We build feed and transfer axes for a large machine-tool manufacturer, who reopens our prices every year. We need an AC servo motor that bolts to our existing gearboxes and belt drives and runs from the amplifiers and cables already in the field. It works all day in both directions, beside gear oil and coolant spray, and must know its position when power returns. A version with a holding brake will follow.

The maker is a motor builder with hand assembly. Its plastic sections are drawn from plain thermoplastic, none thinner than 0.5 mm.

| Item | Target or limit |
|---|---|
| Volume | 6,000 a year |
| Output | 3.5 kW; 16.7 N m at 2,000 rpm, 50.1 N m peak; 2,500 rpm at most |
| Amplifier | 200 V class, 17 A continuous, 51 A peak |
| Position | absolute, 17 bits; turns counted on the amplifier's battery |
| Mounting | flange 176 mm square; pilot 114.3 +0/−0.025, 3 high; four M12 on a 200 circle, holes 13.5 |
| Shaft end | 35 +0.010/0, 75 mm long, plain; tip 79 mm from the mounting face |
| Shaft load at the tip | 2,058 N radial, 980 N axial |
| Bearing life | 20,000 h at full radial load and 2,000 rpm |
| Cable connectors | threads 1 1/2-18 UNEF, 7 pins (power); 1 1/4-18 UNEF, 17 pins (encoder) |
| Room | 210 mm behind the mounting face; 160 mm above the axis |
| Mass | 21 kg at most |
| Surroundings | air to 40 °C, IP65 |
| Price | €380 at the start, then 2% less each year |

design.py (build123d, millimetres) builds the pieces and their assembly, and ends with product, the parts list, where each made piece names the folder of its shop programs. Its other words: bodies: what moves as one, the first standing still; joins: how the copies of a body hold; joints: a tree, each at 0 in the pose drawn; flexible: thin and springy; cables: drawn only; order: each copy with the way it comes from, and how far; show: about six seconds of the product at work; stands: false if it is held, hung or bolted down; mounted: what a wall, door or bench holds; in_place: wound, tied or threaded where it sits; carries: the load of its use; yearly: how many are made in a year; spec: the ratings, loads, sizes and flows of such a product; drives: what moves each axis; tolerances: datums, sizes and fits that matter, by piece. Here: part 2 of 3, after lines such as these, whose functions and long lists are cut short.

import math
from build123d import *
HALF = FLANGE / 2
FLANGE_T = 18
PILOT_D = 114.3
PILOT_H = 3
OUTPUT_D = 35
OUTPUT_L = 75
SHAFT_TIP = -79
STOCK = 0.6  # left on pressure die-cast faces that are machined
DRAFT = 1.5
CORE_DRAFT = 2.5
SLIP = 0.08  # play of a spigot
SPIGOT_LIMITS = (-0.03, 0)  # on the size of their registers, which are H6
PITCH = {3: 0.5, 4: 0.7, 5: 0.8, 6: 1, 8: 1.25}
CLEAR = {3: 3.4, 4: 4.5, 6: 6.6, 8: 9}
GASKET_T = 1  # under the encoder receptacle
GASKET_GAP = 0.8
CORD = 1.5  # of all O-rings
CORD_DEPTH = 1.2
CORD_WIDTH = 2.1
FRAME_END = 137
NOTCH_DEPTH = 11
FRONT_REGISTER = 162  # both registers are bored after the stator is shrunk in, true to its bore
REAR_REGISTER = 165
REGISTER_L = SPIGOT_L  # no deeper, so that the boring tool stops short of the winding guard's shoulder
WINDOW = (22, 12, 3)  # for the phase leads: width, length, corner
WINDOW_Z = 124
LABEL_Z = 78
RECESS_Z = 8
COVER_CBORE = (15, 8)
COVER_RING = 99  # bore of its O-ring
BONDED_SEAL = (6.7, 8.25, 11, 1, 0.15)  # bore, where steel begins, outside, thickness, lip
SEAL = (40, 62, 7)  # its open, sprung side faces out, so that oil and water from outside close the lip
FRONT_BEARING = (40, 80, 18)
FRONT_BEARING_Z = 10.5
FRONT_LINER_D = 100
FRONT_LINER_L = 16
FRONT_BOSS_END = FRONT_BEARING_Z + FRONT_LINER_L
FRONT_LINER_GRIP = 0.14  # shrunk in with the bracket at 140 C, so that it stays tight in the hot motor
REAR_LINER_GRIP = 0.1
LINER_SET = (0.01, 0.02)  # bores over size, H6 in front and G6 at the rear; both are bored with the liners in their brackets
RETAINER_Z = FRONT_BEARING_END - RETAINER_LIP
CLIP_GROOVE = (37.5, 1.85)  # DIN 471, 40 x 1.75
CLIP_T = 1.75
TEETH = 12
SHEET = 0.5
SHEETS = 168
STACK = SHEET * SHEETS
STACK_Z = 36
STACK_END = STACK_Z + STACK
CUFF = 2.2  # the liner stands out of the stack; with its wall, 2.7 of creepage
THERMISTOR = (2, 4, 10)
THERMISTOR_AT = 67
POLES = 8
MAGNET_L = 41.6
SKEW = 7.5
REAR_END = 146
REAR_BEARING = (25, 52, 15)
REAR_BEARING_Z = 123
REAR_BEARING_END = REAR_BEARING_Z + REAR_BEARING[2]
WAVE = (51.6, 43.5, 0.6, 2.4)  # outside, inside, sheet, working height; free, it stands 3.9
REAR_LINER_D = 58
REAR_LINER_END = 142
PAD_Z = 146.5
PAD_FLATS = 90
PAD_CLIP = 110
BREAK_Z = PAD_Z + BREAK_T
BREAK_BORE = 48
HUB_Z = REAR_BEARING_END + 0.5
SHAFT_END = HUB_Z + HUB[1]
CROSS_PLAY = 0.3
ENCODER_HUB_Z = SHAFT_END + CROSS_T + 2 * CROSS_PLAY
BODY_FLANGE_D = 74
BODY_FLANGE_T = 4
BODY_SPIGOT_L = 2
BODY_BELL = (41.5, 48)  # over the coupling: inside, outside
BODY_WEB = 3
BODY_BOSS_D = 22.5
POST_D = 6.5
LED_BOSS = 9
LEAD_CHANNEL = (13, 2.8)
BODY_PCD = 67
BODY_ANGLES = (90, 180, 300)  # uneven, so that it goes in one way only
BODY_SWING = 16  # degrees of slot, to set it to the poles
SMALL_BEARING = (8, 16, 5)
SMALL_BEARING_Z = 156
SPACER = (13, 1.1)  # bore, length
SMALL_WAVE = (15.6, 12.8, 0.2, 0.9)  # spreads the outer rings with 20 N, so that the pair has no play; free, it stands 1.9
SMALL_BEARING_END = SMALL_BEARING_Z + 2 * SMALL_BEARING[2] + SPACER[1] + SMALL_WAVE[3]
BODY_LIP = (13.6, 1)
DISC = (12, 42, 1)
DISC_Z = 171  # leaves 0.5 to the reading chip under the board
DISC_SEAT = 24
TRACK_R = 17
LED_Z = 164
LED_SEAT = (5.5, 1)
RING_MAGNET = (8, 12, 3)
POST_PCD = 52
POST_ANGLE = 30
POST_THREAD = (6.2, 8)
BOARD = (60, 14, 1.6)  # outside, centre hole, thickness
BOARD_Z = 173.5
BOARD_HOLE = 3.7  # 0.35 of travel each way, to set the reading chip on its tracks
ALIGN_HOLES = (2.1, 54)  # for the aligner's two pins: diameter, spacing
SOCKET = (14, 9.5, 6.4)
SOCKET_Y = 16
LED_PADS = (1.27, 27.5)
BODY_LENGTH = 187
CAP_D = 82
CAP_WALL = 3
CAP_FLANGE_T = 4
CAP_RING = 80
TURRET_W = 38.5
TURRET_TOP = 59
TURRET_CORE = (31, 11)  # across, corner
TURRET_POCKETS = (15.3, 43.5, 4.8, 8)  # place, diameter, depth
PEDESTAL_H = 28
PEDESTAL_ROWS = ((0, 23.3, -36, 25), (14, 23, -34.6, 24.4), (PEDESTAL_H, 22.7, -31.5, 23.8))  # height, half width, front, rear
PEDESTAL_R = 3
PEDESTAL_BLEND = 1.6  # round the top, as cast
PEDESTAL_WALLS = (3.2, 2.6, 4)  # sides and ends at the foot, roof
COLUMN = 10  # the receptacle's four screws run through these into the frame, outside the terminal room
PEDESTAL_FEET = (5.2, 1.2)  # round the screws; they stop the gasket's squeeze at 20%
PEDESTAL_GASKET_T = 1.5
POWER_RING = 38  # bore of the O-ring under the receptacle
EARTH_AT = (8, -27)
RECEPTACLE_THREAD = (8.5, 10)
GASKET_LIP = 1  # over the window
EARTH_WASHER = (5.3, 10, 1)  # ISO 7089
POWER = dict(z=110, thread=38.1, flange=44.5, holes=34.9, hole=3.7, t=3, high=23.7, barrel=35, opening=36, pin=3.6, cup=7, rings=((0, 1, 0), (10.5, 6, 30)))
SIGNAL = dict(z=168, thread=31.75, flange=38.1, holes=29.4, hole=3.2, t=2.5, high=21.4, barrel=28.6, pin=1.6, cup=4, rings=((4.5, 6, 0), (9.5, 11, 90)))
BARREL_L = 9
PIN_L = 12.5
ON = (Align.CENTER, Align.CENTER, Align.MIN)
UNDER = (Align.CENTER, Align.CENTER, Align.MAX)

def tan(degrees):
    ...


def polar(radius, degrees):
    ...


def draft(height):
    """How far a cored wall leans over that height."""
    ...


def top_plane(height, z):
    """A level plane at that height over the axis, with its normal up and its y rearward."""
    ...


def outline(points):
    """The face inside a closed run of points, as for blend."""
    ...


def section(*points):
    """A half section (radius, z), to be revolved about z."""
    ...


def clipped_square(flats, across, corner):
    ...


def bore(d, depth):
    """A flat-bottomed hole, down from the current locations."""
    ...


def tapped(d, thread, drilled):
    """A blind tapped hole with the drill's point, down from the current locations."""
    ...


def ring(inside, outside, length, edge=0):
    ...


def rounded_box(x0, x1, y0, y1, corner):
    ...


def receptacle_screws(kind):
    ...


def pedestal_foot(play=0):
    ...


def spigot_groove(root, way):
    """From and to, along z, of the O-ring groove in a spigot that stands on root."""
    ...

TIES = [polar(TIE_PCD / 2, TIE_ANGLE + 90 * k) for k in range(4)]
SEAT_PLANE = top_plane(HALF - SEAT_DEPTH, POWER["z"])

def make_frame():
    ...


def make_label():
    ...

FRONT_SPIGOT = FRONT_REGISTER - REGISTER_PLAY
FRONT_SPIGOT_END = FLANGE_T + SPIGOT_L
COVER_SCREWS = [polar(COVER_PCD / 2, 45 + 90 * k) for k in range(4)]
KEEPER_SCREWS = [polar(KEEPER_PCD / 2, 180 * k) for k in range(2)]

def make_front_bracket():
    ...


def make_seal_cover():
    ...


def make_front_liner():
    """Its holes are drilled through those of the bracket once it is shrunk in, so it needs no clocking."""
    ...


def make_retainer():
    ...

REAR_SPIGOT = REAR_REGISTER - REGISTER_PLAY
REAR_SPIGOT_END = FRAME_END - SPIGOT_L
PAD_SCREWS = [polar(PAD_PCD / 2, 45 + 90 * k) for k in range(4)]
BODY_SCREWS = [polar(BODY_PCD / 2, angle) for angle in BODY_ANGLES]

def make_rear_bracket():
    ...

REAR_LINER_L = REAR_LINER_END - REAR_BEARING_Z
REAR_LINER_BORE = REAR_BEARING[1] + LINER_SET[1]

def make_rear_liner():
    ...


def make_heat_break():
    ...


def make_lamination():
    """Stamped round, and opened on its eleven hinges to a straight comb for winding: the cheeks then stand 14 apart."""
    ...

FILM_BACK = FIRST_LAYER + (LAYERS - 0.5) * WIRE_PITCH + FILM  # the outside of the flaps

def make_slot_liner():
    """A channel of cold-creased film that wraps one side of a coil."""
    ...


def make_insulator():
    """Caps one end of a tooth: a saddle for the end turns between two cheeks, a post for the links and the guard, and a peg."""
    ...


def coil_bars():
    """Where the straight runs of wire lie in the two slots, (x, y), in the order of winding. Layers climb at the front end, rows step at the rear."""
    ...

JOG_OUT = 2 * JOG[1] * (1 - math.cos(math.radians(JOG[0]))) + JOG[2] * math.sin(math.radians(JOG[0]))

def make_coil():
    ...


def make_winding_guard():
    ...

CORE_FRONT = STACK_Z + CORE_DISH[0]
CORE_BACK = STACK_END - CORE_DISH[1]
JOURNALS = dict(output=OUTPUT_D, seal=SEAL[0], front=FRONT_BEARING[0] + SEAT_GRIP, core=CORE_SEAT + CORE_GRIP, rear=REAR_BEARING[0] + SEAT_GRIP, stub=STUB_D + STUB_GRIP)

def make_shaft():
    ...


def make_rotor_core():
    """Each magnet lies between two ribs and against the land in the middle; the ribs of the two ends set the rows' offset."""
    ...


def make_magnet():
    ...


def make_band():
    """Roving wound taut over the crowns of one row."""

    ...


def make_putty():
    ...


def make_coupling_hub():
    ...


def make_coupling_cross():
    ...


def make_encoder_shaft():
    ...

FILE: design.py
DISC_HUB = [(DISC[0] / 2 - 0.02, DISC_Z + DISC[2], -0.3), (DISC[0] / 2 - 0.02, DISC_Z), (DISC_SEAT / 2, DISC_Z),
            (DISC_SEAT / 2, DISC_Z - 1.2), (5.2, DISC_Z - 1.2), (5.2, SMALL_BEARING_END)]


def make_disc_hub():
    with BuildPart() as hub:
        revolve(section((SMALL_BEARING[0] / 2, DISC_Z + DISC[2]), *DISC_HUB, (SMALL_BEARING[0] / 2, SMALL_BEARING_END, -0.3)), Axis.Z)
    return hub.part


def make_spacer():
    return ring(SPACER[0], SMALL_BEARING[1] - 0.1, SPACER[1])


POSTS = [polar(POST_PCD / 2, POST_ANGLE + 120 * k) for k in range(3)]
BODY_NOSE = BREAK_Z - BODY_SPIGOT_L
BODY_FLANGE_END = BREAK_Z + BODY_FLANGE_T
BODY_BOSS_END = SMALL_BEARING_END + BODY_LIP[1]
BODY_FACE = [(20, BODY_NOSE), ((BREAK_BORE - SLIP) / 2, BODY_NOSE, -0.5), ((BREAK_BORE - SLIP) / 2, BREAK_Z), (BODY_FLANGE_D / 2 + 1, BREAK_Z)]
BODY_BORE = [(SMALL_BEARING[1] / 2 + 0.31, SMALL_BEARING_Z), (SMALL_BEARING[1] / 2 + 0.01, SMALL_BEARING_Z + 0.3),
             (SMALL_BEARING[1] / 2 + 0.01, SMALL_BEARING_END), (BODY_LIP[0] / 2, SMALL_BEARING_END), (BODY_LIP[0] / 2, BODY_BOSS_END + 1)]
BODY_CORED = [(0, BODY_NOSE - STOCK), (BODY_BELL[0] / 2 + draft(SMALL_BEARING_Z - BODY_NOSE), BODY_NOSE - STOCK), (BODY_BELL[0] / 2, SMALL_BEARING_Z, 1),
              (SMALL_BEARING[1] / 2 - STOCK / 2, SMALL_BEARING_Z), (SMALL_BEARING[1] / 2 - STOCK * 1.5, SMALL_BEARING_END - STOCK),
              (BODY_LIP[0] / 2 - STOCK + draft(2), SMALL_BEARING_END - STOCK), (BODY_LIP[0] / 2 - STOCK, BODY_BOSS_END), (0, BODY_BOSS_END)]


def body_casting():
    nose, face, web, led = BODY_NOSE - STOCK, BREAK_Z - STOCK, SMALL_BEARING_Z + BODY_WEB, LED_Z + LED_SEAT[1]
    spigot, rim = BREAK_BORE / 2 + STOCK, BODY_FLANGE_D / 2
    bell, boss, post = BODY_BELL[1] / 2, BODY_BOSS_D / 2, BOARD_Z + STOCK - BODY_FLANGE_END + 1
    with BuildPart() as casting:
        revolve(section((0, nose), (spigot, nose), (spigot + draft(BODY_SPIGOT_L), face, 0.8), (rim, face),
                        (rim - draft(BODY_FLANGE_T), BODY_FLANGE_END), (bell + draft(web - BODY_FLANGE_END), BODY_FLANGE_END, 1.5),
                        (bell, web, 2), (boss + draft(BODY_BOSS_END - web), web, 1.5), (boss, BODY_BOSS_END, 1), (0, BODY_BOSS_END)), Axis.Z)
        with Locations(*POSTS), Locations((0, 0, BODY_FLANGE_END - 1)):
            Cone(POST_D / 2 + post * tan(DRAFT), POST_D / 2, post, align=ON)
        with BuildSketch(Plane.XY.offset(web - 1)):
            with Locations((0, TRACK_R - LED_BOSS / 2)):
                SlotCenterToCenter(LED_BOSS, LED_BOSS, rotation=90)
        extrude(amount=led - web + 1, taper=CORE_DRAFT)  # carries the LED
        fillet(casting.edges(Select.NEW), 0.8)
        with BuildSketch(Plane.XY.offset(led)):
            with Locations((0, TRACK_R + LED_BOSS / 2)):
                SlotOverall(*LEAD_CHANNEL, rotation=90)
        extrude(amount=web - led, taper=CORE_DRAFT, mode=Mode.SUBTRACT)  # for its leads
        revolve(section(*BODY_CORED), Axis.Z, mode=Mode.SUBTRACT)
    return casting.part


def make_encoder_body():
    with BuildPart() as body:
        add(body_casting())
        revolve(section(*BODY_FACE, (BODY_FACE[-1][0], 140), (BODY_FACE[0][0], 140)), Axis.Z, mode=Mode.SUBTRACT)
        revolve(section((0, SMALL_BEARING_Z), *BODY_BORE, (0, BODY_BORE[-1][1])), Axis.Z, mode=Mode.SUBTRACT)
        split(bisect_by=Plane.XY.offset(BOARD_Z), keep=Keep.BOTTOM)
        with BuildSketch(Plane.XY.offset(BREAK_Z)):
            with Locations(*[Rot(0, 0, angle) for angle in BODY_ANGLES]):
                SlotArc(Edge.make_circle(BODY_PCD / 2, start_angle=-BODY_SWING / 2, end_angle=BODY_SWING / 2), CLEAR[3])
        extrude(amount=BODY_FLANGE_T, mode=Mode.SUBTRACT)
        with Locations(*POSTS), Locations((0, 0, BOARD_Z)):
            tapped(3, *POST_THREAD)
        with Locations((0, TRACK_R, LED_Z + LED_SEAT[1])):
            bore(*LED_SEAT)
    return body.part


def make_board():
    with BuildPart() as board:
        add(ring(BOARD[1], BOARD[0], BOARD[2]))
        with Locations(*POSTS):
            Hole(BOARD_HOLE / 2)
        with PolarLocations(ALIGN_HOLES[1] / 2, 2):
            Hole(ALIGN_HOLES[0] / 2)
    return board.part


def turret_core():
    """The side core that opens the cover's turret."""
    with BuildPart() as core:
        with BuildSketch(top_plane(TURRET_TOP + 2, SIGNAL["z"])):
            RectangleRounded(TURRET_CORE[0], *TURRET_CORE)
        extrude(amount=-28, taper=2)
    return core.part


def cover_hollow():
    inner, end = CAP_D / 2 - CAP_WALL, BODY_LENGTH - CAP_WALL
    x, y, d, depth = TURRET_POCKETS
    with BuildPart() as hollow:
        revolve(section((0, BREAK_Z - STOCK), (inner + 0.3, BREAK_Z - STOCK), (inner - 0.8, end, 1.2), (0, end)), Axis.Z)
        with Locations((-x, y, BREAK_Z - STOCK), (x, y, BREAK_Z - STOCK)):  # cores out the turret's corners
            Cone(d / 2, d / 2 - draft(depth), depth, align=ON)
        fillet(hollow.edges().filter_by_position(Axis.Z, BREAK_Z + depth - 1, BREAK_Z + depth), 1)
    return hollow.part


def cover_casting():
    face = BREAK_Z - STOCK
    with BuildPart() as casting:
        extrude(Plane.XY.offset(face) * clipped_square(PAD_FLATS, PAD_CLIP, 3), CAP_FLANGE_T + STOCK, taper=3)
        revolve(section((0, face), (CAP_D / 2 + 2, face), (CAP_D / 2 + 2, BREAK_Z + CAP_FLANGE_T), (CAP_D / 2, BREAK_Z + CAP_FLANGE_T, 1.2),
                        (CAP_D / 2 - 0.7, BODY_LENGTH, 4), (0, BODY_LENGTH)), Axis.Z)
        with BuildSketch(Plane.XY.offset(face)):
            with Locations((0, TURRET_TOP + 2 * STOCK)):
                RectangleRounded(TURRET_W + 1, 36, 1.5, align=(Align.CENTER, Align.MAX))
        extrude(amount=BODY_LENGTH - face, taper=1)
        fillet([edge for edge in casting.edges(Select.NEW) if edge.bounding_box().size.Z > 20], 1)
        add(cover_hollow(), mode=Mode.SUBTRACT)
        add(turret_core(), mode=Mode.SUBTRACT)
    return casting.part


def make_encoder_cover():
    with BuildPart() as cover:
        add(cover_casting())
        split(bisect_by=Plane.XY.offset(BREAK_Z), keep=Keep.TOP)
        split(bisect_by=top_plane(TURRET_TOP, 0), keep=Keep.BOTTOM)
        with Locations((0, 0, BREAK_Z)):
            add(ring(CAP_RING, CAP_RING + 2 * CORD_WIDTH, CORD_DEPTH), mode=Mode.SUBTRACT)
        with Locations(*PAD_SCREWS), Locations((0, 0, BREAK_Z)):
            Hole(CLEAR[4] / 2)
        with Locations(top_plane(TURRET_TOP, SIGNAL["z"])), Locations(*receptacle_screws(SIGNAL)):
            tapped(3, *RECEPTACLE_THREAD)
    return cover.part


# Pedestal


def pedestal_shell(side=0, end=0, lean=0, corner=PEDESTAL_R):
    """The pedestal's outside, or that less its walls, which thicken upward by the angle lean."""
    with BuildPart() as shell:
        for z, (_, half, front, rear) in zip((-STOCK, PEDESTAL_ROWS[1][0], PEDESTAL_H + STOCK), PEDESTAL_ROWS):
            with BuildSketch(Plane.XY.offset(z)):
                with Locations((0, (front + rear) / 2)):
                    RectangleRounded(2 * (half - side - z * tan(lean)), rear - front - 2 * (end + z * tan(lean)), corner)
        loft()
    return shell.part


def pedestal_room():
    near, roof = POWER["holes"] / 2 - COLUMN / 2, PEDESTAL_H - PEDESTAL_WALLS[2]
    with BuildPart() as room:
        add(pedestal_shell(*PEDESTAL_WALLS[:2], DRAFT, 1.5))
        split(bisect_by=Plane.XY.offset(roof), keep=Keep.BOTTOM)
        with BuildSketch(Plane.XY.offset(-STOCK)):
            add(outline(rounded_box(near, near + 2 * COLUMN, -near - COLUMN, -near, 4.9)))
            add(outline(rounded_box(near, near + 2 * COLUMN, near, near + 2 * COLUMN, 4.9)))
            mirror(about=Plane.YZ)
        extrude(amount=PEDESTAL_H, dir=(0, 0, 1), taper=-DRAFT, mode=Mode.SUBTRACT)
        fillet(room.edges(Select.NEW).filter_by(lambda edge: edge.bounding_box().size.Z > 20), 1.2)
        fillet(room.edges().group_by(Axis.Z)[-1], 1)
    return room.part


def pedestal_pins(z):
    """The pins that core the screw holes, from the height z to the middle."""
    middle, root = PEDESTAL_H / 2, CLEAR[3] / 2 - 0.15
    with BuildPart() as pin:
        revolve(section((0, z), (root, z), (root - draft(abs(middle - z)), middle), (0, middle)), Axis.Z)
    return [Pos(*xy) * pin.part for xy in receptacle_screws(POWER)]


def pedestal_casting():
    foot, high = PEDESTAL_FEET
    with BuildPart() as casting:
        add(pedestal_shell())
        fillet(casting.edges().group_by(Axis.Z)[-1], PEDESTAL_BLEND)
        add(pedestal_room(), mode=Mode.SUBTRACT)
        with Locations((0, 0, PEDESTAL_H + STOCK)):
            Cone(POWER["opening"] / 2 - 0.3, POWER["opening"] / 2, PEDESTAL_WALLS[2] + STOCK, align=UNDER, mode=Mode.SUBTRACT)
        with Locations(*receptacle_screws(POWER)), Locations((0, 0, -STOCK)):
            Cone(foot / 2 + STOCK / 2, foot / 2 + STOCK, high, align=UNDER)
        add(pedestal_pins(-STOCK - high) + pedestal_pins(PEDESTAL_H + STOCK), mode=Mode.SUBTRACT)
    return casting.part


def make_pedestal():
    with BuildPart() as pedestal:
        add(pedestal_casting())
        split(bisect_by=Plane.XY, keep=Keep.TOP)
        split(bisect_by=Plane.XY.offset(PEDESTAL_H), keep=Keep.BOTTOM)
        with Locations(*receptacle_screws(POWER)):
            Cylinder(PEDESTAL_FEET[0] / 2, PEDESTAL_FEET[1], align=UNDER)
            Hole(CLEAR[3] / 2)
        with Locations((0, 0, PEDESTAL_H - CORD_DEPTH)):
            add(ring(POWER_RING, POWER_RING + 2 * CORD_WIDTH, CORD_DEPTH), mode=Mode.SUBTRACT)
    return pedestal.part


GASKET_HOLE = PEDESTAL_FEET[0] + 0.3


def gasket_outlines():
    """The pedestal gasket's edge and its two openings: one lets the earth terminal onto the bare seat, one overhangs the window's edges as a grommet."""
    (x, y), around, window = EARTH_AT, EARTH_WASHER[1] / 2 + 0.6, WINDOW_Z - POWER["z"]
    wide, long = WINDOW[0] / 2 - GASKET_LIP, WINDOW[1] / 2 - GASKET_LIP
    return [pedestal_foot(), rounded_box(x - TERMINAL[2] - 4, x + around, y - around, y + around, 4), rounded_box(-wide, wide, window - long, window + long, WINDOW[2])]


def make_pedestal_gasket():
    outside, *openings = gasket_outlines()
    with BuildPart() as gasket:
        with BuildSketch():
            add(outline(outside))
            add([outline(opening) for opening in openings], mode=Mode.SUBTRACT)
            with Locations(*receptacle_screws(POWER)):
                Circle(GASKET_HOLE / 2, mode=Mode.SUBTRACT)
        extrude(amount=PEDESTAL_GASKET_T)
    return gasket.part


# Bought parts


def pins(kind):
    return [polar(radius, first + 360 / count * k) for radius, count, first in kind["rings"] for k in range(count)]


def make_receptacle(kind):
    """Box-mounting receptacle: threaded shell, square flange, keyed mouth, pins, and solder cups at the rear."""
    crest, high, pitch = kind["thread"] / 2, kind["high"], 25.4 / 18
    root, mouth, floor = crest - 0.75, crest - 2.2, high - 15
    turns = [high - 3 - pitch * k for k in range(11)]
    thread = [p for z in turns for p in ((root, z + 0.55), (crest, z + 0.1), (crest, z - 0.1), (root, z - 0.55))]
    with BuildPart() as receptacle:
        revolve(section((0, floor), (mouth, floor), (mouth, high), (root - 0.3, high, -0.3), (root - 0.3, high - 2.1), *thread, (root + 0.4, turns[-1] - 1),
                        (root + 0.4, 0), (kind["barrel"] / 2, 0), (kind["barrel"] / 2, -BARREL_L, -0.5), (0, -BARREL_L)), Axis.Z)
        with BuildSketch():
            RectangleRounded(kind["flange"], kind["flange"], 4)
            with Locations(*receptacle_screws(kind)):
                Circle(kind["hole"] / 2, mode=Mode.SUBTRACT)
        extrude(amount=kind["t"])
        with Locations((0, -mouth, floor)):
            Box(2.2, 2.4, 13, align=ON)  # the key
        with Locations(*pins(kind)):
            with Locations((0, 0, floor)):
                Cylinder(kind["pin"] / 2, PIN_L - kind["pin"] / 2, align=ON)
            with Locations((0, 0, floor + PIN_L - kind["pin"] / 2)):
                Cone(kind["pin"] / 2, kind["pin"] / 5, kind["pin"] / 2, align=ON)
            with Locations((0, 0, -BARREL_L)):
                Cylinder(kind["pin"] * 0.7, kind["cup"], align=UNDER)
    return receptacle.part


def make_flange_gasket(kind):
    with BuildPart() as gasket:
        with BuildSketch():
            RectangleRounded(kind["flange"], kind["flange"], 4)
            Circle(kind["barrel"] / 2 + 0.2, mode=Mode.SUBTRACT)
            with Locations(*receptacle_screws(kind)):
                Circle(kind["hole"] / 2, mode=Mode.SUBTRACT)
        extrude(amount=GASKET_T)
    return gasket.part


def make_bearing(inside, outside, width, land, edge):
    """Inner ring, and outer ring with its balls and seals. land: the outside of the inner ring."""
    rim, a, b = (outside - land + inside) / 2, land / 2, width
    pitch, ball = (inside + outside) / 4, 0.15 * (outside - inside)
    with BuildPart() as inner:
        revolve(section((inside / 2, 0, -edge), (a, 0), (a, b), (inside / 2, b, -edge)), Axis.Z)
        with Locations((0, 0, b / 2)):
            Torus(pitch, ball + 0.02, mode=Mode.SUBTRACT)
    with BuildPart() as outer:
        revolve(section((outside / 2, 0, -edge), (outside / 2, b, -edge), (rim, b), (rim, b - 0.3), (a + 0.05, b - 0.3), (a + 0.05, 0.3), (rim, 0.3), (rim, 0)), Axis.Z)
        with Locations((0, 0, b / 2)):
            Torus(pitch, ball)
    return inner.part, outer.part


def make_oil_seal():
    r, h, w = SEAL[0] / 2, (SEAL[1] - SEAL[0]) / 2, SEAL[2]
    case = [(0.93, 0), (1, 0.1), (1, 0.9), (0.93, 1), (0.76, 1), (0.72, 0.95), (0.72, 0.28)]
    lips = [(0.3, 0.28), (0.25, 0.42), (0.3, 0.56), (0.41, 0.6), (0.41, 0.72), (0.36, 0.88), (0.3, 0.95), (0.23, 0.95), (0, 0.72),
            (0.2, 0.3), (0, 0.14), (0, 0.06), (0.25, 0.02), (0.4, 0.02), (0.5, 0.12), (0.75, 0.12), (0.85, 0)]
    with BuildPart() as seal:
        revolve(section(*[(r + a * h, b * w) for a, b in case], *[(r + a * w, b * w) for a, b in lips]), Axis.Z)
    return seal.part


def make_o_ring(inside):
    with BuildPart() as o_ring:
        Torus((inside + CORD) / 2, CORD / 2)
    return o_ring.part


def make_circlip():
    inner, lug, back, gap, wide = CLIP_GROOVE[0] / 2, 6, 4.4, 5.6, 5
    across = (gap + wide) / 2
    with BuildPart() as clip:
        with BuildSketch():
            with Locations((0, 0.2 * back)):
                Circle(inner + 0.8 * back)
            with Locations((-across, -0.6 * inner), (across, -0.6 * inner)):
                Rectangle(wide, inner + lug, align=(Align.CENTER, Align.MAX))
            Circle(inner + lug, mode=Mode.INTERSECT)
            Circle(inner, mode=Mode.SUBTRACT)
            Rectangle(gap, inner + 2 * lug, align=(Align.CENTER, Align.MAX), mode=Mode.SUBTRACT)
            with Locations((-across, -21.6), (across, -21.6)):
                Circle(1.25, mode=Mode.SUBTRACT)
        extrude(amount=CLIP_T)
    return clip.part


def make_wave_washer(outside, inside, sheet, height, press):
    wave = (height + press - sheet) / 2  # drawn so far into what it presses on
    edges = [Edge.make_spline([(*polar(d / 2, a), wave + wave * math.cos(math.radians(3 * a))) for a in range(0, 360, 10)], periodic=True) for d in (inside, outside)]
    with BuildPart() as washer:
        extrude(Face.make_surface_from_curves(*edges), amount=sheet, dir=(0, 0, 1))
    return washer.part


SPRING_WASHER = {4: (7, 1.2), 5: (8.8, 1.6), 8: (12.7, 2)}  # outside, thickness


def make_spring_washer(d):
    outside, thick = SPRING_WASHER[d]
    with BuildPart() as washer:
        add(ring(d + 0.1, outside, thick))
        with Locations(Location((outside / 2, 0, thick / 2), (30, 0, 0))):
            Box(outside / 2 + 1, 0.3, 4 * thick, mode=Mode.SUBTRACT)
    return washer.part


def make_thermistor():
    with BuildPart() as bead:
        Box(*THERMISTOR, align=(Align.MAX, Align.CENTER, Align.MAX))
        fillet(bead.edges().filter_by(Axis.Z), 0.6)
    return bead.part


def make_bonded_seal():
    """Steel ring, and the rubber lip inside it."""
    inside, web, outside, thick, proud = BONDED_SEAL
    r, w = inside / 2, web / 2 - 0.01
    near, far = r + (w - r) / 4, r + (w - r) / 2
    with BuildPart() as lip:
        revolve(section((r, 0.3 * thick), (near, -proud), (far, -proud), (w, 0), (w, thick), (far, thick + proud), (near, thick + proud), (r, 0.7 * thick)), Axis.Z)
    return ring(web, outside, thick), lip.part


def make_cap_screw(d, length):
    head, key = {4: (7, 3), 5: (8.5, 4), 6: (10, 5), 8: (13, 6)}[d]
    with BuildPart() as screw:
        revolve(section((0, d), (head / 2, d, -d / 10), (head / 2, 0), (d / 2, 0), (d / 2, -length, -min(0.6, 0.12 * d)), (0, -length)), Axis.Z)
        with BuildSketch(Plane.XY.offset(d)):
            RegularPolygon(key / 2, 6, major_radius=False)
        extrude(amount=-0.55 * d, mode=Mode.SUBTRACT)
    return screw.part


SEMS_WASHERS = 1.3


def make_sems_screw(length):
    """M3 pan head with captive spring and plain washers; the plain washer bears on z = 0."""
    top = SEMS_WASHERS + 2.4
    with BuildPart() as screw:
        revolve(section((0, top), (2.8, top, 1.3), (2.8, SEMS_WASHERS), (2.5, SEMS_WASHERS - 0.1), (2.9, SEMS_WASHERS - 0.2), (2.9, 0.5), (3.5, 0.5),
                        (3.5, 0), (1.5, 0), (1.5, SEMS_WASHERS - length, -0.35), (0, SEMS_WASHERS - length)), Axis.Z)
        with BuildSketch(Plane.XY.offset(top)):
            Rectangle(3, 0.7)
            Rectangle(0.7, 3)
        extrude(amount=-1.5, mode=Mode.SUBTRACT)
    return screw.part


TERMINAL = (8.5, 1.7, 15.75, 4.8)  # palm, its thickness, stud to the tube's end, tube


def make_ring_terminal():
    palm, thick, end, tube = TERMINAL
    with BuildPart() as lug:
        with BuildSketch():
            Circle(palm / 2)
            Rectangle(end - 6, tube, align=(Align.MIN, Align.CENTER))
            Circle(5.3 / 2, mode=Mode.SUBTRACT)
        extrude(amount=thick)
        with BuildSketch(Plane.YZ.offset(end)):
            with Locations((0, tube / 2 + 0.05)):
                Circle(tube / 2)
        extrude(amount=-8)
    return lug.part


def make_led():
    """TO-46 can with a collimating lens."""
    with BuildPart() as led:
        revolve(section((0, 0), (2.7, 0), (2.7, 0.5), (2.35, 0.5), (2.35, 4), (2, 4), (2, 5.7, 1.6), (0, 5.7)), Axis.Z)
        Box(3, 0.5, 4, align=UNDER)
    return led.part


def make_socket():
    """Six-way side-entry socket, 2 mm pitch, open toward +y."""
    with BuildPart() as socket:
        Box(*SOCKET, align=ON)
        with Locations((0, 2, 0.7)):
            Box(SOCKET[0] - 1.6, SOCKET[1], 4.8, align=ON, mode=Mode.SUBTRACT)
        with Locations((0, 2, 5.5)):
            Box(8, SOCKET[1], 0.9, align=ON, mode=Mode.SUBTRACT)  # the keyway
    return socket.part


def make_plug():
    with BuildPart() as plug:
        with Locations((0, 2, 0.7)):
            Box(SOCKET[0] - 1.56, SOCKET[1], 4.8, align=ON)
        with Locations((0, 2, 5.5)):
            Box(7.8, SOCKET[1], 0.8, align=ON)  # the key
    return plug.part


# Places

MOTOR = Location(Plane((0, 0, HALF), x_dir=(-1, 0, 0), z_dir=(0, 1, 0)))  # the motor's frame, standing on the floor with its shaft toward -y
FRAME_TOP = MOTOR * Location(SEAT_PLANE)
PEDESTAL_FOOT = FRAME_TOP * Pos(0, 0, PEDESTAL_FEET[1])
POWER_SEAT = PEDESTAL_FOOT * Pos(0, 0, PEDESTAL_H)
SIGNAL_SEAT = MOTOR * Location(top_plane(TURRET_TOP + GASKET_GAP, SIGNAL["z"]))
TOOTH = [MOTOR * Rot(0, 0, 360 / TEETH * k) for k in range(TEETH)]
MAGNET_ROWS = [MOTOR * Pos(0, 0, STACK_Z + row * (STACK - MAGNET_L)) * Rot(0, 0, row * SKEW) for row in (0, 1)]
MAGNETS = [row * Rot(0, 0, 360 / POLES * k) for row in MAGNET_ROWS for k in range(POLES)]
EARTH_LUG = FRAME_TOP * Pos(*EARTH_AT) * Rot(0, 0, 180)
FRONT_RING = FRONT_REGISTER - 2 * CORD
REAR_RING = REAR_REGISTER - 2 * CORD
BOARD_TOP = BOARD_Z + BOARD[2]


def at(z, xy=(0, 0)):
    """On the plane z of the motor's frame, facing rearward."""
    return MOTOR * Pos(*xy, z)


def from_front(z, xy=(0, 0)):
    return at(z, xy) * Rot(180, 0, 0)


if __name__ == "__main__":
    lamination, slot_liner, insulator, coil = make_lamination(), make_slot_liner(), make_insulator(), make_coil()
    magnet, band, putty, hub = make_magnet(), make_band(), make_putty(), make_coupling_hub()
    front_inner, front_outer = make_bearing(*FRONT_BEARING, 52.6, 1.1)
    rear_inner, rear_outer = make_bearing(*REAR_BEARING, 33.6, 0.6)
    small_inner, small_outer = make_bearing(*SMALL_BEARING, 10.6, 0.2)
    small_seats = (SMALL_BEARING_Z, SMALL_BEARING_END - SMALL_BEARING[2])
    frame_screw, frame_washer = make_cap_screw(8, 25), make_spring_washer(8)
    cover_screw, (seal_ring, seal_lip) = make_cap_screw(6, 30), make_bonded_seal()
    keeper_screw, pad_screw, m4_lock, cap_ring = make_cap_screw(4, 25), make_cap_screw(4, 14), make_spring_washer(4), make_o_ring(CAP_RING)
    sems_screws = {length: make_sems_screw(length) for length in (8, 12, 16, 38)}
    pad_seats = [at(BREAK_Z + CAP_FLANGE_T, xy) for xy in PAD_SCREWS]
    frame_seats = [from_front(NOTCH_DEPTH, xy) for xy in TIES] + [at(REAR_END, xy) for xy in TIES]

    cover_seats = [from_front(COVER_CBORE[1] - PILOT_H, xy) for xy in COVER_SCREWS]
    assembly = Compound(children=[
        MOTOR * make_frame(),  # Frame-1
        MOTOR * Location(Plane((HALF, 0, LABEL_Z), x_dir=(0, 0, -1), z_dir=(1, 0, 0))) * make_label(),  # Label-1
        MOTOR * make_front_bracket(),  # Front bracket-1
        at(FRONT_BEARING_Z) * make_front_liner(),  # Front liner-1
        MOTOR * make_seal_cover(),  # Seal cover-1
        from_front(SEAL[2] - PILOT_H) * make_oil_seal(),  # Oil seal-1
        at(RECESS_Z - CORD_DEPTH / 2) * make_o_ring(COVER_RING),  # Seal cover O-ring-1
        at(RETAINER_Z) * make_retainer(),  # Bearing retainer-1
        *[from_front(RECESS_Z, xy) * keeper_screw for xy in KEEPER_SCREWS],  # Keeper screw
        at(sum(spigot_groove(FLANGE_T, 1)) / 2) * make_o_ring(FRONT_RING),  # Front O-ring-1
        MOTOR * make_rear_bracket(),  # Rear bracket-1
        at(REAR_BEARING_Z) * make_rear_liner(),  # Rear liner-1
        at(sum(spigot_groove(FRAME_END, -1)) / 2) * make_o_ring(REAR_RING),  # Rear O-ring-1
        at(REAR_BEARING_END) * make_wave_washer(*WAVE, 0.2),  # Wave washer-1
        *[at(STACK_Z + k * SHEET) * lamination for k in range(SHEETS)],  # Stator lamination
        *[tooth * side * slot_liner for side in (Pos(0, 0, STACK_Z - CUFF), Pos(0, 0, STACK_END + CUFF) * Rot(0, 180, 0)) for tooth in TOOTH],  # Slot liner
        *[tooth * end * insulator for end in (Pos(0, 0, STACK_Z) * Rot(0, 180, 0), Pos(0, 0, STACK_END)) for tooth in TOOTH],  # Tooth insulator
        *[tooth * Pos(0, 0, STACK_Z) * coil for tooth in TOOTH],  # Stator coil
        at(STACK_END, (-FILM_BACK, THERMISTOR_AT)) * make_thermistor(),  # Winding thermistor-1
        MOTOR * make_winding_guard(),  # Winding guard-1
        MOTOR * make_shaft(),  # Shaft-1
        at(STACK_Z) * make_rotor_core(),  # Rotor core-1
        *[place * magnet for place in MAGNETS],  # Rotor magnet
        *[row * band for row in MAGNET_ROWS],  # Magnet band
        *[place * putty for place in (from_front(CORE_FRONT), at(CORE_BACK) * Rot(0, 0, 150))],  # Balance putty
        at(FRONT_BEARING_Z) * front_inner,  # Front bearing inner ring-1
        at(FRONT_BEARING_Z) * front_outer,  # Front bearing outer ring-1
        at(FRONT_BEARING_Z - CLIP_T) * make_circlip(),  # Circlip-1
        at(REAR_BEARING_Z) * rear_inner,  # Rear bearing inner ring-1
        at(REAR_BEARING_Z) * rear_outer,  # Rear bearing outer ring-1
        *[place * hub for place in (at(HUB_Z), at(ENCODER_HUB_Z) * Rot(0, 0, 90))],  # Coupling hub
        at(SHAFT_END + CROSS_PLAY) * make_coupling_cross(),  # Coupling cross-1
        MOTOR * make_heat_break(),  # Heat break-1
        MOTOR * make_encoder_body(),  # Encoder body-1
        MOTOR * make_encoder_shaft(),  # Encoder shaft-1
        *[at(z) * small_inner for z in small_seats],  # Encoder bearing inner ring
        *[at(z) * small_outer for z in small_seats],  # Encoder bearing outer ring
        at(SMALL_BEARING_Z + SMALL_BEARING[2]) * make_wave_washer(*SMALL_WAVE, 0.1),  # Encoder wave washer-1
        at(small_seats[1] - SPACER[1]) * make_spacer(),  # Bearing spacer-1
        MOTOR * make_disc_hub(),  # Disc hub-1
        at(DISC_Z) * ring(*DISC),  # Code disc-1
        at(DISC_Z + DISC[2]) * ring(*RING_MAGNET),  # Turn magnet-1
        at(LED_Z, (0, TRACK_R)) * Rot(0, 0, 90) * make_led(),  # Encoder LED-1
        at(BOARD_Z) * make_board(),  # Encoder board-1
        at(BOARD_TOP, (0, SOCKET_Y)) * make_socket(),  # Board socket-1
        at(BOARD_TOP, (0, SOCKET_Y)) * make_plug(),  # Harness plug-1
        MOTOR * make_encoder_cover(),  # Encoder cover-1
        *[at(z + CORD_DEPTH / 2) * cap_ring for z in (BREAK_Z, PAD_Z)],  # Encoder O-ring
        SIGNAL_SEAT * Pos(0, 0, -(GASKET_GAP + GASKET_T) / 2) * make_flange_gasket(SIGNAL),  # Encoder receptacle gasket-1
        SIGNAL_SEAT * make_receptacle(SIGNAL),  # Encoder receptacle-1
        FRAME_TOP * Pos(0, 0, (PEDESTAL_FEET[1] - PEDESTAL_GASKET_T) / 2) * make_pedestal_gasket(),  # Pedestal gasket-1
        PEDESTAL_FOOT * make_pedestal(),  # Pedestal-1
        POWER_SEAT * Pos(0, 0, -CORD_DEPTH / 2) * make_o_ring(POWER_RING),  # Power O-ring-1
        POWER_SEAT * make_receptacle(POWER),  # Power receptacle-1
        EARTH_LUG * make_ring_terminal(),  # Earth terminal-1
        EARTH_LUG * Pos(0, 0, TERMINAL[1]) * ring(*EARTH_WASHER),  # Earth washer-1
        EARTH_LUG * Pos(0, 0, TERMINAL[1] + EARTH_WASHER[2]) * make_spring_washer(5),  # Earth lock washer-1
        EARTH_LUG * Pos(0, 0, TERMINAL[1] + EARTH_WASHER[2] + SPRING_WASHER[5][1]) * make_cap_screw(5, 10),  # Earth screw-1
        *[seat * frame_washer for seat in frame_seats],  # Frame washer
        *[seat * Pos(0, 0, SPRING_WASHER[8][1]) * frame_screw for seat in frame_seats],  # Frame screw
        *[seat * seal_ring for seat in cover_seats],  # Bonded seal ring
        *[seat * seal_lip for seat in cover_seats],  # Bonded seal lip
        *[seat * Pos(0, 0, BONDED_SEAL[3]) * cover_screw for seat in cover_seats],  # Retainer screw
        *[seat * m4_lock for seat in pad_seats],  # Cover washer
        *[seat * Pos(0, 0, SPRING_WASHER[4][1]) * pad_screw for seat in pad_seats],  # Cover screw
        *[POWER_SEAT * Pos(*xy, POWER["t"]) * sems_screws[38] for xy in receptacle_screws(POWER)],  # Pedestal screw
        *[SIGNAL_SEAT * Pos(*xy, SIGNAL["t"]) * sems_screws[12] for xy in receptacle_screws(SIGNAL)],  # Receptacle screw
        *[at(BODY_FLANGE_END, xy) * sems_screws[16] for xy in BODY_SCREWS],  # Encoder screw
        *[at(BOARD_TOP, xy) * sems_screws[8] for xy in POSTS],  # Board screw
    ])

# Wiring

LINK_D = 2.2  # coil wire in silicone-glass sleeving
LEAD_D = 2.6  # AWG 12; all leads are insulated with ETFE, for 150 C
LINK_LEVELS = {1: 125, 0: 127.3, -1: 129.6}  # each phase, by its first tooth, has a level of its own under the guard
FEED_DROP = 2.3  # the links that feed the far paths lie outside the others, and so much nearer the stack
STAR_LEVEL = 132
LINK_R = 77.4
FEED_R = 79.6
TAIL_R = 76.3
PHASE_COLOURS = {-1: "red plastic", 0: "white plastic", 1: "blue plastic"}
CUP_LEVEL = PEDESTAL_FEET[1] + PEDESTAL_H - BARREL_L - POWER["cup"]
# The leads' slack lets the power receptacle be lifted clear for soldering: the pin's angle, and points of the way, from the pedestal's seat
PHASE_WAYS = {
    -1: (210, [(-9.7, -10.5, 4.1), (-9.2, -21.5, 4), (-4.2, -26.8, 11.6), (1.9, -21.5, 18.3), (4.1, -10.5, 17.2), (4, 5.1, 7.4), (2.5, 12.3, 0.5),
               (-3.2, 15.2, -8.3), (-15.1, 13.2, -12.3), (-28.7, 13.5, -17.6), (-38.1, 16.7, -21.1)]),
    0: (270, [(2.8, -11.5, 6), (10, -11.6, 2.8), (16.5, -8.2, 4.5), (18.2, -2.6, 9.3), (12.5, 8.3, 18.5), (-1, 17.7, 13.6), (-7.5, 17.3, 0.6)]),
    1: (330, [(3.7, -5.5, 4.1), (-10.1, -5.7, 2.9), (-16.6, 2.2, 2.9), (-13.1, 11.8, 3), (-0.8, 15.8, 1.2), (9.3, 16, -9), (21.7, 15.7, -11.6)]),
}
EARTH_WAY = (30, [(9.3, 0.3, 4.6), (9.6, -9.6, 4.6), (9.2, -21.9, 17), (-5.4, -24.1, 23.7), (-16.1, -25, 18.9), (-17, -26.3, 8.1)])
SENSOR_WAYS = {
    1: (90, [(3.9, 9.8, 7.3), (9.4, 1.3, 8.9), (15.8, 7, 10.8), (10.4, 13.3, 6.9), (7.4, 12.3, -3.3), (11.5, 14.2, -10.4), (15.1, 15.9, -14.1), (15, 14.5, -18.8)]),
    -1: (150, [(-8.7, -0.2, 5.9), (-2.6, -5, 5), (4.4, -3, 8.3), (6.8, 5.2, 8.4), (6.2, 11.2, 1.1), (7.5, 13.4, -6.8), (13.5, 16.2, -16.1), (16, 15.4, -20.7)]),
}
CURL = (6, 37.5)  # of the encoder's harness: radius, height over the axis


def world(point, frame=MOTOR):
    return [round(v, 2) for v in (frame * Pos(*point)).position]


def stop(point, heading, frame=MOTOR):
    """A point of a cable's way, and its direction there."""
    return ["stator", world(point, frame), [round(v, 3) for v in (frame * Pos(*Vector(heading).normalized())).position - frame.position]]


def round_stop(radius, angle, z, way):
    return stop((*polar(radius, angle), z), (*polar(1, angle + 90 * way), 0))


def tail_angle(tooth, end):
    """Where the first (0) or the last (-1) end of a tooth's coil stands."""
    x, y = coil_bars()[end]
    return math.degrees(math.atan2(y + JOG_OUT, x)) + 360 / TEETH * tooth


def link(a, b, z, radius=LINK_R, drop=0):
    """A sleeved link round the rear of the winding, soldered to the coil ends at the angles a and b."""
    count, way = max(round(abs(b - a) / 12), 2), 1 if b > a else -1
    lane = [round_stop(radius if 1 < k < count - 1 else min(radius, LINK_R), a + (b - a) * k / count, z - drop, way) for k in range(1, count)]
    return {"d": LINK_D, "finish": "grey silicone", "through": [round_stop(TAIL_R, a, z, way), *lane, round_stop(TAIL_R, b, z, way)]}


def lead(d, colour, pin, points, end):
    """From the cup of a power pin through those points to the stop end."""
    way = [Vector(*polar(POWER["rings"][1][0], pin), CUP_LEVEL), *map(Vector, points), Plane(FRAME_TOP).to_local_coords(Vector(end[1]))]
    between = [stop(here, after - before, FRAME_TOP) for before, here, after in zip(way, way[1:], way[2:])]
    return {"d": d, "finish": colour, "through": [stop(way[0], (0, 0, -1), FRAME_TOP), *between, end]}


def phase_lead(tooth):
    """Round a loop in the pedestal and down through the frame's window to the first end of that tooth's coil."""
    angle, level = tail_angle(tooth, 0), LINK_LEVELS[tooth]
    end = round_stop(TAIL_R, angle, level, tooth) if tooth else stop((*polar(TAIL_R, angle), level), (0.1, -1, 0.1))
    return lead(LEAD_D, PHASE_COLOURS[tooth], *PHASE_WAYS[tooth], end)


def earth_lead():
    return lead(LEAD_D, "green plastic", *EARTH_WAY, stop((EARTH_AT[0] - TERMINAL[2], EARTH_AT[1], TERMINAL[3] / 2), (1, 0, 0), FRAME_TOP))


def sensor_wire(side):
    """From a spare power pin down through the window to the thermistor."""
    return lead(0.8, "yellow plastic", *SENSOR_WAYS[side], stop((-FILM_BACK - THERMISTOR[0] / 2, THERMISTOR_AT + side, STACK_END), (0, 0, -1)))


def harness_wire(k, colour):
    """From a cup of the encoder receptacle, round a curl that lets the cover come 50 off, to way k of the plug."""
    x, z = pins(SIGNAL)[(8, 7, 6, 1, 16, 15)[k]]
    cup, way, level = TURRET_TOP + GASKET_GAP - BARREL_L - SIGNAL["cup"], 5 - 2 * k, BOARD_TOP + 3.1
    radius, centre = CURL
    curl = [stop((way + 1 - q / 4, centre - radius * math.sin(q * math.pi / 2), level - radius + radius * math.cos(q * math.pi / 2)),
                 (0, -math.cos(q * math.pi / 2), -math.sin(q * math.pi / 2))) for q in range(5)]
    return {"d": 0.9, "finish": colour, "through": [stop((-x, cup, SIGNAL["z"] + z), (0, -1, 0)), *curl, stop((way, SOCKET_Y + SOCKET[1] / 2 + 2, level), (0, -1, 0))]}


def led_wire(side, colour):
    leg = (side * 0.55, TRACK_R + side * 1.2, LED_Z - 3.6)
    return {"d": 0.6, "finish": colour, "through": [stop(leg, (0, 1, 0)), stop((leg[0], LED_PADS[1] - 4, leg[2]), (0, 1, 0)),
                                                    stop((side * 0.8, LED_PADS[1], leg[2] + 4), (0, 0, 1)), stop((side * LED_PADS[0], LED_PADS[1], BOARD_Z), (0, 0, 1))]}


# Supply. The amplifier stands in its cabinet, with the breaker, the overload trip, the contactor and the stop circuit;
# the wiring ends at the receptacles.
#   Motor: three-phase 145 V, 17 A rated, 51 A peak, from the amplifier; power pins A, B, C; leads of AWG 12 to coils 12, 1 and 2.
#     Two paths of two coils a phase, each set of three with its own star point. Pin D is the earth, to a terminal on the frame's bare seat.
#   Winding thermistor: PTC, 150 C, 2.5 V from the cabinet's trip relay; power pins E and F.
#   Encoder: 5 V, 0.15 A from the amplifier; 3.6 V, 30 uA from its battery; an RS-485 pair; shield. Six wires to the plug on the board.
#     The LED takes 20 mA from the board, on two wires. The board reports its own temperature with the position.
#   No brake and no fan.
cables = [
    *[phase_lead(tooth) for tooth in LINK_LEVELS],
    *[link(tail_angle(tooth + path, -1), tail_angle(tooth + path + 3, 0), z) for tooth, z in LINK_LEVELS.items() for path in (0, -6)],
    *[link(tail_angle(tooth, 0), tail_angle(tooth - 6, 0), z, FEED_R, FEED_DROP) for tooth, z in LINK_LEVELS.items()],
    *[link(tail_angle(tooth, -1), tail_angle(tooth + 1, -1), STAR_LEVEL, TAIL_R + 0.1) for tooth in (2, 3, -4, -3)],
    earth_lead(),
    *[sensor_wire(side) for side in SENSOR_WAYS],
    *[harness_wire(k, colour + " plastic") for k, colour in enumerate(("red", "black", "blue", "white", "orange", "grey"))],
    led_wire(1, "red plastic"),
    led_wire(-1, "black plastic"),
]

# Assembly

FRONT, REAR, ABOVE = [0, -1, 0], [0, 1, 0], [0, 0, 1]
PAINT = "#3f4548 paint"


def copies(name, last, first=1):
    return [f"{name}-{k}" for k in range(first, last + 1)]


def put(names, way, travel):
    return {"put": [names] if isinstance(names, str) else names, "from": way, "travel": travel}


def outward(place):
    """The way that the x axis of a place points."""
    return [round(v, 4) for v in place.x_axis.direction]


def held(d, z, limits, nominal=None):
    """The round face of diameter d at z, held to an ISO grade or to two limits, which lie on the nominal size if one is given."""
    return {"at": [0, 0, z], "d": d, "size": limits if nominal is None else [round(nominal + limit - d, 3) for limit in limits]}


def sems(length, stainless=False):
    thread = {"male": True, "d": 3, "pitch": PITCH[3], "from": [0, 0, 0], "to": [0, 0, SEMS_WASHERS - length]}
    return {"bought": f"pan head screw M3 x {length} with captive spring and plain washers, JIS B 1188" + ", stainless" * stainless, "threads": [thread],
            "material": "stainless steel" if stainless else "steel", "finish": "stainless steel" if stainless else "blackened steel"}


def lock_washer(d):
    return {"bought": f"spring lock washer M{d}, DIN 7980, {d + 0.1} x {SPRING_WASHER[d][0]} x {SPRING_WASHER[d][1]}",
            "material": "spring steel", "finish": "blackened steel"}


BONDED_M6 = "bonded seal M6, 6.7 x 11 x 1, nitrile, 400 bar"
# C3, because the k5 seats and the warm rotor use up a normal clearance
BEARING_6208 = {"bought": "deep groove ball bearing 6208-2RS C3, 40 x 80 x 18, polyurea grease", "material": "bearing steel", "finish": "bright steel"}
BEARING_6205 = {**BEARING_6208, "bought": "deep groove ball bearing 6205-2RS C3, 25 x 52 x 15, polyurea grease"}
ENCODER_ROTOR = ["Coupling hub-2", "Encoder shaft-1", *copies("Encoder bearing inner ring", 2), "Disc hub-1", "Code disc-1", "Turn magnet-1"]

product = {
    "name": "AC servo motor, 3.5 kW, 176 mm flange",
    "yearly": 6000,
    "pieces": {
        "Frame": {"folder": "frame", "material": "aluminium 6063-T6", "finish": PAINT},
        "Label": {"folder": "label", "material": "PET", "finish": "white plastic"},
        # both brackets are heat treated to T6 before they are machined
        "Front bracket": {"folder": "front_bracket", "material": "aluminium A356", "finish": "aluminium"},
        "Front liner": {"folder": "front_liner", "material": "steel C45", "finish": "bright steel"},
        "Seal cover": {"folder": "seal_cover", "material": "aluminium 6061-T6", "finish": "aluminium"},
        "Bearing retainer": {"folder": "bearing_retainer", "material": "steel C45", "finish": "zinc steel"},
        "Rear bracket": {"folder": "rear_bracket", "material": "aluminium A356", "finish": PAINT},
        "Rear liner": {"folder": "rear_liner", "material": "steel C45", "finish": "bright steel"},
        "Stator lamination": {"folder": "stator_lamination", "material": "electrical steel M400-50A", "finish": "steel"},
        "Slot liner": {"folder": "slot_liner", "material": "PET", "finish": "white plastic"},
        "Tooth insulator": {"folder": "tooth_insulator", "material": "PBT-GF30 V0", "finish": "#e6d8b0 plastic"},
        "Winding guard": {"folder": "winding_guard", "material": "PBT-GF30 V0", "finish": "#e6d8b0 plastic"},
        "Stator coil": {"folder": "stator_coil", "material": "copper", "finish": "copper", "flexible": True},
        "Shaft": {"folder": "shaft", "material": "steel C45", "finish": "bright steel"},
        "Rotor core": {"folder": "rotor_core", "material": "steel C45", "finish": "steel"},
        "Coupling hub": {"folder": "coupling_hub", "material": "sintered steel", "finish": "steel"},
        "Coupling cross": {"folder": "coupling_cross", "material": "PPSU", "finish": "black plastic"},
        "Heat break": {"folder": "heat_break", "material": "PPS-GF40", "finish": "black plastic"},
        "Encoder body": {"folder": "encoder_body", "material": "aluminium A380", "finish": "aluminium"},
        "Encoder shaft": {"folder": "encoder_shaft", "material": "stainless steel 304", "finish": "stainless steel"},
        "Bearing spacer": {"folder": "bearing_spacer", "material": "stainless steel 303", "finish": "stainless steel"},
        "Disc hub": {"folder": "disc_hub", "material": "aluminium 6061-T6", "finish": "aluminium"},
        "Encoder board": {"folder": "encoder_board", "material": "FR4", "finish": "green plastic"},
        "Encoder cover": {"folder": "encoder_cover", "material": "aluminium A380", "finish": PAINT},
        "Pedestal": {"folder": "pedestal", "material": "aluminium A380", "finish": PAINT},
        "Pedestal gasket": {"folder": "pedestal_gasket", "material": "rubber NBR", "finish": "black rubber"},
        "Rotor magnet": {"bought": "sintered NdFeB arc magnet N45SH, 36.5 x 41.6 x 6.15", "material": "neodymium magnet", "finish": "nickel", "grams": 57.6},
        "Winding thermistor": {"bought": "PTC thermistor DIN 44081, 150 C, insulated for 2.5 kV", "material": "epoxy resin", "finish": "black plastic", "grams": 0.2},
        "Magnet band": {"bought": "aramid roving, wound wet with epoxy", "material": "aramid cord", "finish": "#d8c878 plastic", "grams": 6},
        "Balance putty": {"bought": "epoxy balancing putty", "material": "epoxy resin", "finish": "#a8502c plastic", "grams": 0.5},
        "Front bearing inner ring": {**BEARING_6208, "grams": 120},
        "Front bearing outer ring": {**BEARING_6208, "grams": 250},
        "Rear bearing inner ring": {**BEARING_6205, "grams": 40},
        "Rear bearing outer ring": {**BEARING_6205, "grams": 90},
        "Encoder bearing inner ring": {"bought": "BEARING 688"},
        "Encoder bearing outer ring": {"bought": "BEARING 688"},
        "Oil seal": {"bought": "rotary shaft seal 40 x 62 x 7, type AS, nbr", "material": "rubber", "finish": "black rubber", "grams": 27.1},
        "Circlip": {"bought": "shaft circlip DIN 471 40 x 1.75, groove 37.5 x 1.85", "material": "spring steel",
                    "finish": "blackened spring steel", "grams": 6, "flexible": True},
        "Wave washer": {"bought": "wave spring washer for bearing 6205, 51.6 x 43.5 x 0.6, free height 3.9, 100 N at 2.4", "material": "spring steel",
                        "finish": "bright steel", "grams": 2.85, "flexible": True},
        "Encoder wave washer": {"bought": "wave spring washer for bearing 625, 15.6 x 12.8 x 0.2, 20 N", "material": "spring steel",
                                "finish": "bright steel", "grams": 0.098, "flexible": True},
        "Front O-ring": {"bought": f"ORING {FRONT_RING:g}x{CORD}"},
        "Rear O-ring": {"bought": f"ORING {REAR_RING:g}x{CORD}"},
        "Seal cover O-ring": {"bought": f"ORING {COVER_RING}x{CORD}"},
        "Encoder O-ring": {"bought": f"ORING {CAP_RING}x{CORD}"},
        "Power O-ring": {"bought": f"ORING {POWER_RING}x{CORD}"},
        "Code disc": {"bought": "glass code disc 42 x 12 x 1, 1024 lines and Gray code in chrome, for iC-LNB", "material": "glass", "finish": "clear", "grams": 3.2},
        "Turn magnet": {"bought": "ring magnet 12 x 8 x 3, magnetised across, neodymium", "material": "neodymium magnet", "finish": "nickel", "grams": 1.41},
        "Encoder LED": {"bought": "collimated point-source LED iC-TL85, 850 nm, TO-46 with lens, 20 mA, 125 C", "material": "glass", "finish": "clear", "grams": 0.3},
        "Board socket": {"bought": "Molex DuraClik socket 502352-0600, 6 ways, 3 A, 125 C", "material": "PA6-GF30", "finish": "white plastic", "grams": 0.7},
        "Harness plug": {"bought": "Molex DuraClik plug 560123-0600, keyed, 6 ways, 3 A, 125 C", "material": "PBT-GF30", "finish": "white plastic", "grams": 0.6},
        "Power receptacle": {"bought": "sealed box receptacle MS3102E24-10P, 7 pins, 46 A, 500 V", "material": "aluminium", "finish": "#454a46 paint", "grams": 75},
        "Encoder receptacle": {"bought": "sealed box receptacle MS3102E20-29P, 17 pins", "material": "aluminium", "finish": "#454a46 paint", "grams": 40},
        "Encoder receptacle gasket": {"bought": "flange gasket for shell size 20, 1 mm", "material": "rubber NBR", "finish": "black rubber", "grams": 0.9},
        "Earth terminal": {"bought": "bare ring terminal 4 mm2, M5", "material": "copper, tinned", "finish": "tin", "grams": 1.5},
        "Earth washer": {"bought": "ISO7089 M5"},
        "Earth lock washer": lock_washer(5),
        "Earth screw": {"bought": "ISO4762 M5x10"},
        "Frame washer": lock_washer(8),
        "Frame screw": {"bought": "ISO4762 M8x25", "finish": "blackened steel"},
        "Bonded seal ring": {"bought": BONDED_M6, "material": "steel", "finish": "blackened steel", "grams": 0.32},
        "Bonded seal lip": {"bought": BONDED_M6, "material": "rubber", "finish": "black rubber", "grams": 0.023},
        "Retainer screw": {"bought": "ISO4762 M6x30", "finish": "blackened steel"},
        "Keeper screw": {"bought": "ISO4762 M4x25"},
        "Cover washer": lock_washer(4),
        "Cover screw": {"bought": "ISO4762 M4x14", "material": "stainless steel", "finish": "stainless steel"},
        "Pedestal screw": sems(38),
        "Receptacle screw": sems(12),
        "Encoder screw": sems(16, stainless=True),
        "Board screw": sems(8),
    },
    "bodies": {
        "stator": ["Frame-1"],
        "rotor": ["Shaft-1", "Rotor core-1", *copies("Rotor magnet", 2 * POLES), *copies("Magnet band", 2), *copies("Balance putty", 2),
                  "Front bearing inner ring-1", "Circlip-1", "Rear bearing inner ring-1",
                  "Coupling hub-1", "Coupling cross-1", *ENCODER_ROTOR],
    },
    "joints": [{"name": "shaft", "type": "hinge", "on": "stator", "moves": "rotor", "at": [0, 0, HALF], "axis": FRONT}],
    "drives": [{"joint": "shaft", "by": ["Stator coil-1", "Rotor magnet-1"], "rated": 16.7, "peak": 50.1, "speed": 15000, "brake": False}],
    "joins": [
        ["Label-1", "Frame-1", "glue"],
        ["Front liner-1", "Front bracket-1", "press"],  # shrunk in
        ["Rear liner-1", "Rear bracket-1", "press"],
        ["Oil seal-1", "Seal cover-1", "press"],
        *[[f"Stator lamination-{k}", f"Stator lamination-{k + 1}", "glue"] for k in range(1, SHEETS)],  # bonding varnish, and a laser seam in the notch
        *[[sheet, "Frame-1", "press"] for sheet in copies("Stator lamination", SHEETS)],  # the frame is shrunk on
        *[[liner, "Stator lamination-1", "glue"] for liner in copies("Slot liner", 2 * TEETH)],  # varnish bonds it to every sheet
        *[[f"Tooth insulator-{k + 1}", f"Stator lamination-{SHEETS if k >= TEETH else 1}", "glue"] for k in range(2 * TEETH)],
        *[[f"Stator coil-{k % TEETH + 1}", f"Slot liner-{k + 1}", "glue"] for k in range(2 * TEETH)],
        ["Winding thermistor-1", f"Slot liner-{TEETH + 1}", "glue"],
        ["Winding guard-1", f"Stator lamination-{SHEETS}", "glue"],
        ["Rotor core-1", "Shaft-1", "press"],
        *[[name, "Rotor core-1", "glue"] for name in copies("Rotor magnet", 2 * POLES) + copies("Balance putty", 2)],
        *[[f"Magnet band-{k // POLES + 1}", f"Rotor magnet-{k + 1}", "glue"] for k in range(2 * POLES)],
        *[[screw, "Bearing retainer-1", "glue"] for screw in copies("Retainer screw", 4) + copies("Keeper screw", 2)],  # thread locker; 3 and 1 N m
        ["Front bearing inner ring-1", "Shaft-1", "press"],
        ["Rear bearing inner ring-1", "Shaft-1", "press"],
        ["Coupling hub-1", "Shaft-1", "press"],  # in a jig, in line with a pole
        ["Coupling hub-2", "Encoder shaft-1", "press"],
        *[[name, "Encoder shaft-1", "glue"] for name in copies("Encoder bearing inner ring", 2)],
        *[[name, "Encoder body-1", "glue"] for name in copies("Encoder bearing outer ring", 2)],
        ["Disc hub-1", "Encoder shaft-1", "glue"],  # all five seats cure together, with the wave washer held at its working height
        ["Code disc-1", "Disc hub-1", "glue"],  # centred on its tracks, its zero in line with the hub
        ["Turn magnet-1", "Encoder shaft-1", "glue"],
        ["Encoder LED-1", "Encoder body-1", "glue"],
        ["Encoder board-1", "Encoder body-1", "glue"],  # set within 0.02 on the tracks' signals, screwed down, and locked to the posts
        ["Board socket-1", "Encoder board-1", "solder"],
        ["Harness plug-1", "Board socket-1", "press"],  # a friction latch
    ],
    "tolerances": {
        "Frame": {"features": [held(FRONT_REGISTER, FLANGE_T + REGISTER_L / 2, "H6"), held(REAR_REGISTER, FRAME_END - REGISTER_L / 2, "H6")]},
        "Front bracket": {"features": [held(PILOT_D, -PILOT_H / 2, [-0.025, 0]),
                                       held(FRONT_SPIGOT, FRONT_SPIGOT_END - 1, SPIGOT_LIMITS, FRONT_REGISTER),
                                       held(FRONT_LINER_D, FRONT_BOSS_END - FRONT_LINER_L / 2, "H6")]},
        "Rear bracket": {"features": [held(REAR_SPIGOT, REAR_SPIGOT_END + 1, SPIGOT_LIMITS, REAR_REGISTER),
                                      held(REAR_LINER_D, REAR_LINER_END - REAR_LINER_L / 2, "H6")]},
        "Front liner": {"features": [held(FRONT_LINER_D + FRONT_LINER_GRIP, FRONT_LINER_L / 2, "h6"),
                                     held(FRONT_BEARING[1] + LINER_SET[0], FRONT_LINER_L / 2, [0, 0.022], FRONT_BEARING[1])]},  # as near H6 as the lathe holds
        "Rear liner": {"features": [held(REAR_LINER_D + REAR_LINER_GRIP, REAR_LINER_L / 2, "h6"),
                                    held(REAR_LINER_BORE, REAR_LINER_L / 2, [0.01, 0.03], REAR_BEARING[1])]},
        "Shaft": {"features": [held(OUTPUT_D, SHAFT_TIP + OUTPUT_L / 2, [0, 0.01]),
                               held(JOURNALS["front"], FRONT_BEARING_Z + FRONT_BEARING[2] / 2, [0.002, 0.013], FRONT_BEARING[0]),  # k5
                               held(JOURNALS["rear"], REAR_BEARING_Z + REAR_BEARING[2] / 2, [0.002, 0.011], REAR_BEARING[0])]},  # k5
    },
    "cables": cables,
    "order": [
        {"group": "wound stator", "steps": [
            {"put": ["Stator lamination-1"]},
            *[put(sheet, REAR, 5) for sheet in copies("Stator lamination", SHEETS, 2)],
            put(copies("Slot liner", 2 * TEETH), REAR, 95),
            put(copies("Tooth insulator", TEETH), FRONT, 10),
            put(copies("Tooth insulator", 2 * TEETH, TEETH + 1), REAR, 10),
            # The chain is opened, wound, its flaps folded, and it is rolled shut round a mandrel and welded; it is drawn shut throughout
            {"put": copies("Stator coil", TEETH), "in_place": "wound"},
            put("Winding thermistor-1", REAR, 30),
            put("Winding guard-1", REAR, 20),  # over the soldered links; the whole is then dipped in class F varnish and baked
        ]},
        {"group": "front end", "steps": [
            {"put": ["Front bracket-1"]},
            put("Front liner-1", REAR, 20),
            put("Front O-ring-1", REAR, 10),
            put(["Front bearing inner ring-1", "Front bearing outer ring-1"], REAR, 25),
            put("Bearing retainer-1", REAR, 10),
            put(copies("Keeper screw", 2), FRONT, 40),
        ]},
        {"group": "sealed cover", "steps": [{"put": ["Seal cover-1"]}, put("Oil seal-1", FRONT, 10), put("Seal cover O-ring-1", REAR, 5)]},
        {"group": "rotor unit", "steps": [
            {"put": ["Shaft-1"]},
            put("Rotor core-1", REAR, 115),
            *[put(f"Rotor magnet-{k}", outward(place), 10) for k, place in enumerate(MAGNETS, 1)],  # unmagnetised until they are banded
            *[{"put": [band], "in_place": "wound"} for band in copies("Magnet band", 2)],
            put("Balance putty-1", FRONT, 10),
            put("Balance putty-2", REAR, 10),
            put(["Rear bearing inner ring-1", "Rear bearing outer ring-1"], REAR, 30),
            put("Coupling hub-1", REAR, 10),
            put("@front end", FRONT, 115),  # pressed on by the inner ring, through the bracket's bore
            put("Circlip-1", FRONT, 95),
            put("@sealed cover", FRONT, 95),
            *[put([f"Bonded seal ring-{k}", f"Bonded seal lip-{k}"], FRONT, 15) for k in range(1, 5)],
            put(copies("Retainer screw", 4), FRONT, 45),
        ]},
        {"group": "rear end", "steps": [{"put": ["Rear bracket-1"]}, put("Rear liner-1", FRONT, 25), put("Wave washer-1", FRONT, 25), put("Rear O-ring-1", FRONT, 10)]},
        {"group": "heat break", "steps": [{"put": ["Heat break-1"]}, put("Encoder O-ring-2", FRONT, 5)]},
        {"group": "board", "steps": [{"put": ["Encoder board-1"]}, put("Board socket-1", REAR, 8)]},
        {"group": "encoder", "steps": [
            {"put": ["Encoder body-1"]},
            put(["Encoder bearing inner ring-2", "Encoder bearing outer ring-2"], FRONT, 30),
            put("Bearing spacer-1", FRONT, 25),
            put("Encoder wave washer-1", FRONT, 25),
            put(["Encoder bearing inner ring-1", "Encoder bearing outer ring-1"], FRONT, 20),
            put("Encoder shaft-1", FRONT, 35),
            put("Coupling hub-2", FRONT, 15),
            put("Encoder LED-1", REAR, 20),
            put("Disc hub-1", REAR, 12),
            put("Code disc-1", REAR, 10),
            put("Turn magnet-1", REAR, 8),
            put("@board", REAR, 8),
            put(copies("Board screw", 3), REAR, 15),
        ]},
        {"group": "encoder hood", "steps": [
            {"put": ["Encoder cover-1"]},
            put("Encoder O-ring-1", FRONT, 5),
            put("Encoder receptacle gasket-1", ABOVE, 5),
            put("Encoder receptacle-1", ABOVE, 20),
            put(copies("Receptacle screw", 4), ABOVE, 35),
        ]},
        {"put": ["Frame-1"]},
        put("@wound stator", REAR, 125),
        put("@rotor unit", FRONT, 135),
        put(copies("Frame washer", 4), FRONT, 15),
        put(copies("Frame screw", 4), FRONT, 40),
        put("@rear end", REAR, 30),
